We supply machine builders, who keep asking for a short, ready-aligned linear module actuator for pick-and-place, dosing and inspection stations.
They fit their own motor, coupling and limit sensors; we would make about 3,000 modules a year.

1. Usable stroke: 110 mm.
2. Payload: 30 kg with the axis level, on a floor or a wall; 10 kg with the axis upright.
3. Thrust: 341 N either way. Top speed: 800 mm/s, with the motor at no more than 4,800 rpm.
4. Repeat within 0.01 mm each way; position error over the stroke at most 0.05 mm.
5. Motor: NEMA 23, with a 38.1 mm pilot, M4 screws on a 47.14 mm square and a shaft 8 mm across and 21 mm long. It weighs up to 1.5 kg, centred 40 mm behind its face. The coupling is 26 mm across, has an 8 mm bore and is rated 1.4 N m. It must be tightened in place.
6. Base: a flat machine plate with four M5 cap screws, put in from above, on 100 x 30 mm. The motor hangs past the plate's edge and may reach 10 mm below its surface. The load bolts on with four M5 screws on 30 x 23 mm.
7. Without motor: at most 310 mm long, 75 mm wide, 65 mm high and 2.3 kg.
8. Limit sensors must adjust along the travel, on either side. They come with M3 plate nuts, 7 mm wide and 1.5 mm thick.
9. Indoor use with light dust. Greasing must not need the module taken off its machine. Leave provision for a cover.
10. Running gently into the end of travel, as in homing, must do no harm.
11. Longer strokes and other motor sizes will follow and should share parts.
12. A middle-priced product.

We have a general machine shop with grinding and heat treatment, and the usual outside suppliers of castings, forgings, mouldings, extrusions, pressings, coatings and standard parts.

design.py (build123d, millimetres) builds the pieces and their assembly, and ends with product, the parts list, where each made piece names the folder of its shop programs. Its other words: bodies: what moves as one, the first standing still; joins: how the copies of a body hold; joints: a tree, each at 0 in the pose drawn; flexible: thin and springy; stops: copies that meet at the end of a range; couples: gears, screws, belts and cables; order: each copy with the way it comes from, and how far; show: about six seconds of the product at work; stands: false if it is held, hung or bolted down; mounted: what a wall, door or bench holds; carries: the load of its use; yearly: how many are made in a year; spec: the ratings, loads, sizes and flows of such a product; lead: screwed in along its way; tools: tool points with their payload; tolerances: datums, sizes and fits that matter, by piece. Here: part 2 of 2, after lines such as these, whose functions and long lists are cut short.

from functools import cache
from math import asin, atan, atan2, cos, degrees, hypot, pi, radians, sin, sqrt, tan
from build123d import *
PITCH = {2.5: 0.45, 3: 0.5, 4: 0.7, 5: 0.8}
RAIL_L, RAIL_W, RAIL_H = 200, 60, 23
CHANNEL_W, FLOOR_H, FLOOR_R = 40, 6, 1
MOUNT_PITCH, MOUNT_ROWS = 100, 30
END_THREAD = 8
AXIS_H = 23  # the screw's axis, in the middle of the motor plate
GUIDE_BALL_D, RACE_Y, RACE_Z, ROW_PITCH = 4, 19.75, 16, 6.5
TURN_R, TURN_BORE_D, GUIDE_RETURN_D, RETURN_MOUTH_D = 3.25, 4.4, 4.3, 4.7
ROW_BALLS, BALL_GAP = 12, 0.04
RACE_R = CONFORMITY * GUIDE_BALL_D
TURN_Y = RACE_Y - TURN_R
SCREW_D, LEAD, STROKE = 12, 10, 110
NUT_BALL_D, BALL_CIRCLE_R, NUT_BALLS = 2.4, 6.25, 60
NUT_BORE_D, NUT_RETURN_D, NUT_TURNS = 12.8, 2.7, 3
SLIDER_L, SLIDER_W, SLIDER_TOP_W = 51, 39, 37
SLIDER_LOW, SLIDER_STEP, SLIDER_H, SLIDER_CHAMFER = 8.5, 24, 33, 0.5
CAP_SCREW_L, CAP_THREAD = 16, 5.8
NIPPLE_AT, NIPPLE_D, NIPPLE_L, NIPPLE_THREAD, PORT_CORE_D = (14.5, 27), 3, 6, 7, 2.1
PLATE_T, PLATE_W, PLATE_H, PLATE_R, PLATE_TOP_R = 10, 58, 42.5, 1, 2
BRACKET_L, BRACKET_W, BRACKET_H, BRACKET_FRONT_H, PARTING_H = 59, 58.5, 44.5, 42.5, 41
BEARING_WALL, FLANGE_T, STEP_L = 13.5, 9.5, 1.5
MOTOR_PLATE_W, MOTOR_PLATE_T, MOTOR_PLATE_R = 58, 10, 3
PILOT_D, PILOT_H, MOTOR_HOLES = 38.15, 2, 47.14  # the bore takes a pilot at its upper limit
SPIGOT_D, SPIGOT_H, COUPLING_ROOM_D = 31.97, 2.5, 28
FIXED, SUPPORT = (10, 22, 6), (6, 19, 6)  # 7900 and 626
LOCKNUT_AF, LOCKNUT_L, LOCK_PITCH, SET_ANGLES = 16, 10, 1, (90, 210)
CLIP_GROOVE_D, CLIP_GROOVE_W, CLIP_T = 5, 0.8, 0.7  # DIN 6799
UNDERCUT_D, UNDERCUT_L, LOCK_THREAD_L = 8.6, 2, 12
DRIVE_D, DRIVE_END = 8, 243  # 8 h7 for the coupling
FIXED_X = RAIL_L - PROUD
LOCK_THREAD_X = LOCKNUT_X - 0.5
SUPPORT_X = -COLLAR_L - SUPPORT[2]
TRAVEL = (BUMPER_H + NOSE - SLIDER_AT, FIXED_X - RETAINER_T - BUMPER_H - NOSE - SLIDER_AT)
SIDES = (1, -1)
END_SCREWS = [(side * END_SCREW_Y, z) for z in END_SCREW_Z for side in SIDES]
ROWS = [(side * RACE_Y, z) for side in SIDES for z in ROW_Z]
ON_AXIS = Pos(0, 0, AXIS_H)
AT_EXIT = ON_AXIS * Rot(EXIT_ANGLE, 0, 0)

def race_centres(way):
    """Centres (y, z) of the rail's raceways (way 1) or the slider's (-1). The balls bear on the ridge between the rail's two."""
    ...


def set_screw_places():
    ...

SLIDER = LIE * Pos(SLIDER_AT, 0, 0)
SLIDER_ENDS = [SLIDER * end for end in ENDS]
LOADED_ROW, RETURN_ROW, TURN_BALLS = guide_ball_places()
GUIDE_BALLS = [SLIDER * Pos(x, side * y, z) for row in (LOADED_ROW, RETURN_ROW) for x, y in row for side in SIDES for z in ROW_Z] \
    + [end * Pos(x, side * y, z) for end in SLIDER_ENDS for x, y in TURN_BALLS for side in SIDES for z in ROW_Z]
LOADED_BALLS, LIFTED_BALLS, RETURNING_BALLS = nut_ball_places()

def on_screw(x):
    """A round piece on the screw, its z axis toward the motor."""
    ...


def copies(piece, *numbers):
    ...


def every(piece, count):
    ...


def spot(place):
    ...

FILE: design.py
def heading(place, way):
    """A direction of a placed piece, in the product's frame."""
    return [round(v, 4) for v in (place * Pos(way)).position - place.position]


MOTOR_SIDE, FAR_SIDE, SENSOR_SIDE = [1, 0, 0], [-1, 0, 0], [0, 0, 1]
END_SIDES = (MOTOR_SIDE, FAR_SIDE)
SCREW_AXIS = spot(on_screw(0))


def put(names, way=None, travel=None):
    return {"put": names, "from": way, "travel": travel} if way else {"put": names}


def way_round_turn(end, side, x, y):
    """From a ball's place in a turn round to the open raceway, and out of it."""
    start = atan2(y - TURN_Y, x - SLIDER_L / 2)
    count = int((pi / 2 - start) / radians(25)) + 1
    angles = [start + (pi / 2 - start) * k / count for k in range(count + 1)]
    points = [Vector(TURN_R * cos(a), side * TURN_R * sin(a)) for a in angles]
    return [heading(end, move) for move in (*[b - a for a, b in zip(points, points[1:])], (-GUIDE_BALL_D, 0, 0), (0, side * 10, 0))]


def slider_steps():
    """The slider is filled with greased balls on the bench, and closed."""
    loaded, lifted, returning = len(LOADED_BALLS), len(LIFTED_BALLS), len(RETURNING_BALLS)
    steps = [put(["Slider-1"])]
    for e, (end, side) in enumerate(zip(SLIDER_ENDS, END_SIDES)):
        steps += [put(copies("Nut ball", 2 * (loaded + lifted) + e * returning + k + 1), side, 30) for k in reversed(range(returning))]
        plug = [put(copies("Nut return", e + 1))]
        plug += [put(copies("Nut ball", 2 * loaded + e * lifted + k + 1), heading(end * AT_EXIT, (0, 1, 0)), 5) for k in range(lifted)]
        steps += [{"group": f"nut return {e + 1}", "steps": plug}, put([f"@nut return {e + 1}"], side, 20)]
    # A dummy shaft keeps the nut's balls in their groove until the screw pushes it out; it is left out here
    for e, (end, side) in enumerate(zip(SLIDER_ENDS, END_SIDES)):
        for k, p in enumerate(LOADED_BALLS):
            steps.append({"put": copies("Nut ball", e * loaded + k + 1), "path": [heading(end, (0, -p.Y, AXIS_H - p.Z)), [35 * v for v in side]]})

    def guide_balls(place, *sides):
        """The upper and the lower ball at one place along the circuits."""
        return copies("Guide ball", *[len(ROWS) * place + 2 * SIDES.index(side) + row for side in sides for row in (1, 2)])

    steps += [put(guide_balls(ROW_BALLS + k, *SIDES), MOTOR_SIDE, 55) for k in range(ROW_BALLS)]
    # The caps go on empty and stay on their pegs; their turns are filled from the open raceways
    for e, (end, way) in enumerate(zip(SLIDER_ENDS, END_SIDES)):
        cap = [put(copies("End cap", e + 1)), put(copies("Turn guide", 2 * e + 1, 2 * e + 2), [-v for v in way], 10)]
        steps += [{"group": f"end cap {e + 1}", "steps": cap}, put([f"@end cap {e + 1}"], way, 15)]
        steps += [{"put": guide_balls(2 * ROW_BALLS + e * len(TURN_BALLS) + k, side), "path": way_round_turn(end, side, x, y)}
                  for k, (x, y) in enumerate(TURN_BALLS) for side in SIDES]
    for s, side in enumerate(SIDES):
        out = heading(SLIDER, (0, side, 0))
        steps += [put([name for k in range(odd, ROW_BALLS, 2) for name in guide_balls(k, side)], out, 10) for odd in (0, 1)]
        steps.append(put(copies("Ball retainer", 2 * s + 1, 2 * s + 2), out, 20))
    steps.append(put(["Grease plug-1"], MOTOR_SIDE, 10))
    for e, way in enumerate(END_SIDES):
        steps += [put(copies("End seal", e + 1), way, 10), put(copies("Scraper", e + 1), way, 10),
                  put(copies("Cap screw", *range(4 * e + 1, 4 * e + 5)), way, 20)]
    return steps + [put(["Grease nipple-1"], FAR_SIDE, 14)]


def bearing(name, n):
    return [f"{name} bearing outer ring-{n}", f"{name} bearing inner ring-{n}"]


BLACK = "#23262f"
product = {
    "name": "Ball screw linear module LK2A60, 110 mm stroke",
    "yearly": 3000,
    "pieces": {
        "Rail": {"folder": "rail", "material": "steel C45", "finish": "blackened steel"},
        "End plate": {"folder": "end_plate", "material": "aluminium 6061-T6", "finish": f"{BLACK} anodised"},
        "Motor bracket": {"folder": "motor_bracket", "material": "aluminium A380", "finish": f"{BLACK} paint"},
        "Motor plate": {"folder": "motor_plate", "material": "aluminium 6061-T6", "finish": f"{BLACK} anodised"},
        "Sensor rail": {"folder": "sensor_rail", "material": "aluminium 6063-T6", "finish": f"{BLACK} anodised"},
        "Bearing retainer": {"folder": "bearing_retainer", "material": "structural steel S355", "finish": "blackened steel"},
        "Bumper": {"folder": "bumper", "material": "TPU", "finish": "black rubber"},
        "Ball screw": {"folder": "ball_screw", "material": "hardened shaft steel", "finish": "steel",
                       "threads": [{"male": True, "d": FIXED[0], "pitch": LOCK_PITCH, "from": [LOCK_THREAD_X, 0, 0], "to": [LOCK_THREAD_X + LOCK_THREAD_L, 0, 0]}]},
        "Spacer": {"folder": "spacer", "material": "free-cutting steel 11SMnPb30", "finish": "blackened steel"},
        "Locknut": {"folder": "locknut", "material": "free-cutting steel 11SMnPb30", "finish": "blackened steel",
                    "threads": [{"male": False, "d": FIXED[0], "pitch": LOCK_PITCH, "from": [0, 0, 0], "to": [0, 0, LOCKNUT_L]}]},
        "Slider": {"folder": "slider", "material": "case-hardening steel 16MnCr5", "finish": "blackened steel"},
        "Nut return": {"folder": "nut_return", "material": "PA6", "finish": "white plastic"},
        "End cap": {"folder": "end_cap", "material": "acetal (POM)", "finish": "black plastic"},
        "Turn guide": {"folder": "turn_guide", "material": "acetal (POM)", "finish": "black plastic"},
        "Ball retainer": {"folder": "ball_retainer", "material": "stainless spring steel 301", "finish": "stainless steel", "flexible": True},
        "End seal": {"folder": "end_seal", "material": "rubber NBR", "finish": "black rubber"},
        "Scraper": {"folder": "scraper", "material": "spring steel", "finish": "blackened steel"},
        "Guide ball": {"bought": f"BALL {GUIDE_BALL_D}"},
        "Nut ball": {"bought": f"BALL {NUT_BALL_D}"},
        **{f"Fixed bearing {part} ring": {"bought": "angular contact ball bearing 7900 10x22x6, sealed, matched pair back to back", "material": "bearing steel 100Cr6", "finish": "steel", "grams": grams}
           for part, grams in (("outer", 6), ("inner", 3))},
        **{f"Support bearing {part} ring": {"bought": "BEARING 626"} for part in ("outer", "inner")},
        "Bearing clip": {"bought": f"DIN6799 {CLIP_GROOVE_D}"},
        "Spring washer": {"bought": "spring lock washer DIN 7980 M3", "material": "spring steel", "finish": "blackened steel", "grams": 0.1},
        "Bracket screw": {"bought": "ISO4762 M3x20", "finish": "blackened steel"},
        "End plate screw": {"bought": "ISO4762 M3x14", "finish": "blackened steel"},
        # The screws from here on have no spring washer, and go in with medium thread lock
        "Motor plate screw": {"bought": "ISO4762 M4x10", "finish": "blackened steel"},
        "Retainer screw": {"bought": "ISO10642 M3x10", "finish": "blackened steel"},
        "Sensor rail screw": {"bought": "ISO7380 M3x5", "finish": "blackened steel"},
        "Cap screw": {"bought": f"ISO7380 M2.5x{CAP_SCREW_L}", "finish": "blackened steel"},  # 0.12 N m, which the acetal pads bear
        "Set screw": {"bought": "set screw M3x3 with brass tip", "material": "steel", "finish": "blackened steel", "grams": 0.1,
                      "threads": [{"male": True, "d": 3, "pitch": PITCH[3], "from": [0, 0, 0], "to": [0, 0, -3]}]},
        "Grease plug": {"bought": f"ISO4026 M{NIPPLE_D}x{NIPPLE_L}", "finish": "blackened steel"},
        "Grease nipple": {"bought": "grease nipple M3 straight", "material": "brass", "finish": "brass", "grams": 1,
                          "threads": [{"male": True, "d": NIPPLE_D, "pitch": PITCH[NIPPLE_D], "from": [0, 0, 0], "to": [0, 0, -NIPPLE_L]}]},
    },
    "bodies": {
        "frame": ["Rail-1"],
        "screw": ["Ball screw-1", "Locknut-1", "Bearing clip-1", "Support bearing inner ring-1",
                  *every("Fixed bearing inner ring", 2), *every("Spacer", 2), *every("Set screw", 2)],
        "slider": ["Slider-1", "Grease nipple-1", "Grease plug-1", *every("Turn guide", 4), *every("Ball retainer", 4), *every("Cap screw", 8),
                   *[name for piece in ("Nut return", "End cap", "End seal", "Scraper") for name in every(piece, 2)],
                   *every("Guide ball", len(GUIDE_BALLS)), *every("Nut ball", NUT_BALLS)],
    },
    "joins": [
        *[[name, "Slider-1", "press"] for name in every("End cap", 2)],
        *[[name, "End plate-1", "press"] for name in copies("Bumper", 1, 2)],
        *[[name, "Bearing retainer-1", "press"] for name in copies("Bumper", 3, 4)],
    ],
    "joints": [
        {"name": "screw", "type": "hinge", "on": "frame", "moves": "screw", "at": SCREW_AXIS, "axis": MOTOR_SIDE,
         "range": [round(-360 * x / LEAD, 1) for x in reversed(TRAVEL)]},
        {"name": "slide", "type": "slide", "on": "frame", "moves": "slider", "at": spot(SLIDER * ON_AXIS), "axis": MOTOR_SIDE,
         "range": [round(x, 2) for x in TRAVEL]},
    ],
    # The module is sold bare: the user's motor and coupling turn the screw, so it has no drive, cable or board of its own.
    "couples": [{"follows": "slide", "drive": "screw", "ratio": -LEAD / 360, "between": ["Nut ball-1", "Ball screw-1"]}],
    "stops": [
        {"joint": "slide", "at": round(TRAVEL[0], 2), "between": ["Scraper-2", "Bumper-1"]},
        {"joint": "slide", "at": round(TRAVEL[1], 2), "between": ["Scraper-1", "Bumper-3"]},
    ],
    "order": [
        put(["Rail-1"]),
        {"group": "screw and bracket", "steps": [
            put(["Ball screw-1"]),
            put(["Spacer-1"], MOTOR_SIDE, 50),
            # The pair is pressed on by its inner rings; the bracket then slips over the outer ones
            put(bearing("Fixed", 1), MOTOR_SIDE, 50),
            put(bearing("Fixed", 2), MOTOR_SIDE, 50),
            put(["Motor bracket-1"], MOTOR_SIDE, 50),
            {"group": "retainer", "steps": [put(["Bearing retainer-1"]), put(copies("Bumper", 3, 4), FAR_SIDE, 8)]},
            put(["@retainer"], FAR_SIDE, 215),
            put(every("Retainer screw", 4), FAR_SIDE, 12),
            put(["Spacer-2"], MOTOR_SIDE, 55),
            put(["Locknut-1"], MOTOR_SIDE, 50),
            *[put([name], heading(on_screw(0) * place, (0, 0, 1)), 4) for name, place in zip(every("Set screw", 2), set_screw_places())],
        ]},
        {"group": "drive", "steps": [
            *slider_steps(),
            {**put(["@screw and bracket"], MOTOR_SIDE, 210), "lead": LEAD, "at": SCREW_AXIS},
            put(bearing("Support", 1), FAR_SIDE, 12),
            put(["Bearing clip-1"], heading(on_screw(0), (-1, 0, 0)), 10),
        ]},
        put(["@drive"], MOTOR_SIDE, 215),
        # Bracket and end plate are each tightened with the slider run up to them, so that the nut sets their bearings in line
        {"put": copies("Spring washer", 1, 3), "path": [[5, 0, 0], [0, 0, -15]]},
        {"put": copies("Spring washer", 2, 4), "path": [[5, 0, 0], [0, 0, 15]]},
        {"put": copies("Bracket screw", 1, 3), "path": [[22, 0, 0], [0, 0, -15]]},
        {"put": copies("Bracket screw", 2, 4), "path": [[22, 0, 0], [0, 0, 15]]},
        {"group": "end plate", "steps": [put(["End plate-1"]), put(copies("Bumper", 1, 2), MOTOR_SIDE, 8)]},
        put(["@end plate"], FAR_SIDE, 20),
        put(copies("Spring washer", 5, 6, 7, 8), FAR_SIDE, 8),
        put(every("End plate screw", 4), FAR_SIDE, 20),
        put(["Motor plate-1"], MOTOR_SIDE, 10),
        put(every("Motor plate screw", 4), MOTOR_SIDE, 20),
        put(["Sensor rail-1"], SENSOR_SIDE, 10),
        put(every("Sensor rail screw", 2), SENSOR_SIDE, 12),
    ],
    "show": [
        *[{"move": {"screw": round(-360 * (sum(TRAVEL) + side * STROKE) / 2 / LEAD)}, "seconds": 2.5} for side in (-1, 1)],
        {"move": {"screw": 0}, "seconds": 1},
    ],
    "tolerances": {
        "Rail": {"general": "ISO 2768-mK", "datums": [[RAIL_L / 2, MOUNT_ROWS / 2, 0], [RAIL_L / 2, RAIL_W / 2, FLOOR_H], [RAIL_L, 0, FLOOR_H / 2]], "features": [
            *[{"at": [RAIL_L / 2, y, z], "d": 2 * RACE_R, "position": 0.01, "ra": 0.2} for y, z in race_centres(1)],
            *[{"at": [x, y, z], "position": 0.15} for x in (END_THREAD / 2, RAIL_L - END_THREAD / 2) for y, z in END_SCREWS]]},
        "Slider": {"general": "ISO 2768-mK", "datums": [[0, 0, SLIDER_H], [0, NUT_BORE_D / 2, AXIS_H], [SLIDER_L / 2, 0, SLIDER_H - 1]], "features": [
            *[{"at": [0, y, z], "d": 2 * RACE_R, "position": 0.01, "ra": 0.2} for y, z in race_centres(-1)],
            {"at": [0, 0, AXIS_H], "size": "H10", "position": 0.03}]},
        "Ball screw": {"general": "ISO 2768-mK", "features": [
            {"at": [FIXED_X + FIXED[2], FIXED[0] / 2, 0], "size": "js5", "ra": 0.4},
            {"at": [SUPPORT_X + SUPPORT[2] / 2, SUPPORT[0] / 2, 0], "size": "js5", "ra": 0.4},
            {"at": [DRIVE_END - DRIVE_D, DRIVE_D / 2, 0], "size": "h7", "ra": 0.8}]},
        "Motor bracket": {"general": "ISO 2768-mK", "features": [
            {"at": [FIXED[2], 0, AXIS_H], "size": "H7", "position": 0.04, "ra": 0.8},
            {"at": [BRACKET_L - SPIGOT_H, 0, AXIS_H], "size": "H7", "position": 0.06},
            *[{"at": [BEARING_WALL / 2, y, z], "position": 0.1} for y, z in END_SCREWS]]},
        "End plate": {"general": "ISO 2768-mK", "features": [
            {"at": [-PLATE_T / 2, 0, AXIS_H], "size": "H7", "position": 0.04, "ra": 0.8},
            *[{"at": [-PLATE_T / 2, y, z], "position": 0.1} for y, z in END_SCREWS]]},
        "Motor plate": {"general": "ISO 2768-mK", "features": [{"at": [MOTOR_PLATE_T - PILOT_H / 2, 0, AXIS_H], "size": "H8", "position": 0.06}]},
    },
    "tools": [{"on": "Slider-1", "at": spot(SLIDER * Pos(0, 0, SLIDER_H)), "payload_kg": 30}],
    "carries": [{"on": ["Slider-1"], "newtons": 300, "way": heading(SLIDER, way)} for way in ((0, 0, -1), (0, 1, 0))],  # on a floor, on a wall
    "stands": False,
    "mounted": ["Rail-1"],
    "spec": {
        "size": [279, 58, 66],
        "grams": 2000,
        "rpm": 4800,
        "mates": [["Motor plate-1", "NEMA 23"]],
        "work": [{"drive": "screw", "by": "motor", "out": "slide", "travel": STROKE, "newtons": 341, "rated": 1400}],
        "loads": [*[{"on": "Slider-1", "newtons": 341, "way": way} for way in END_SIDES], {"joint": "screw", "newton_metres": 1.4}],
    },
}
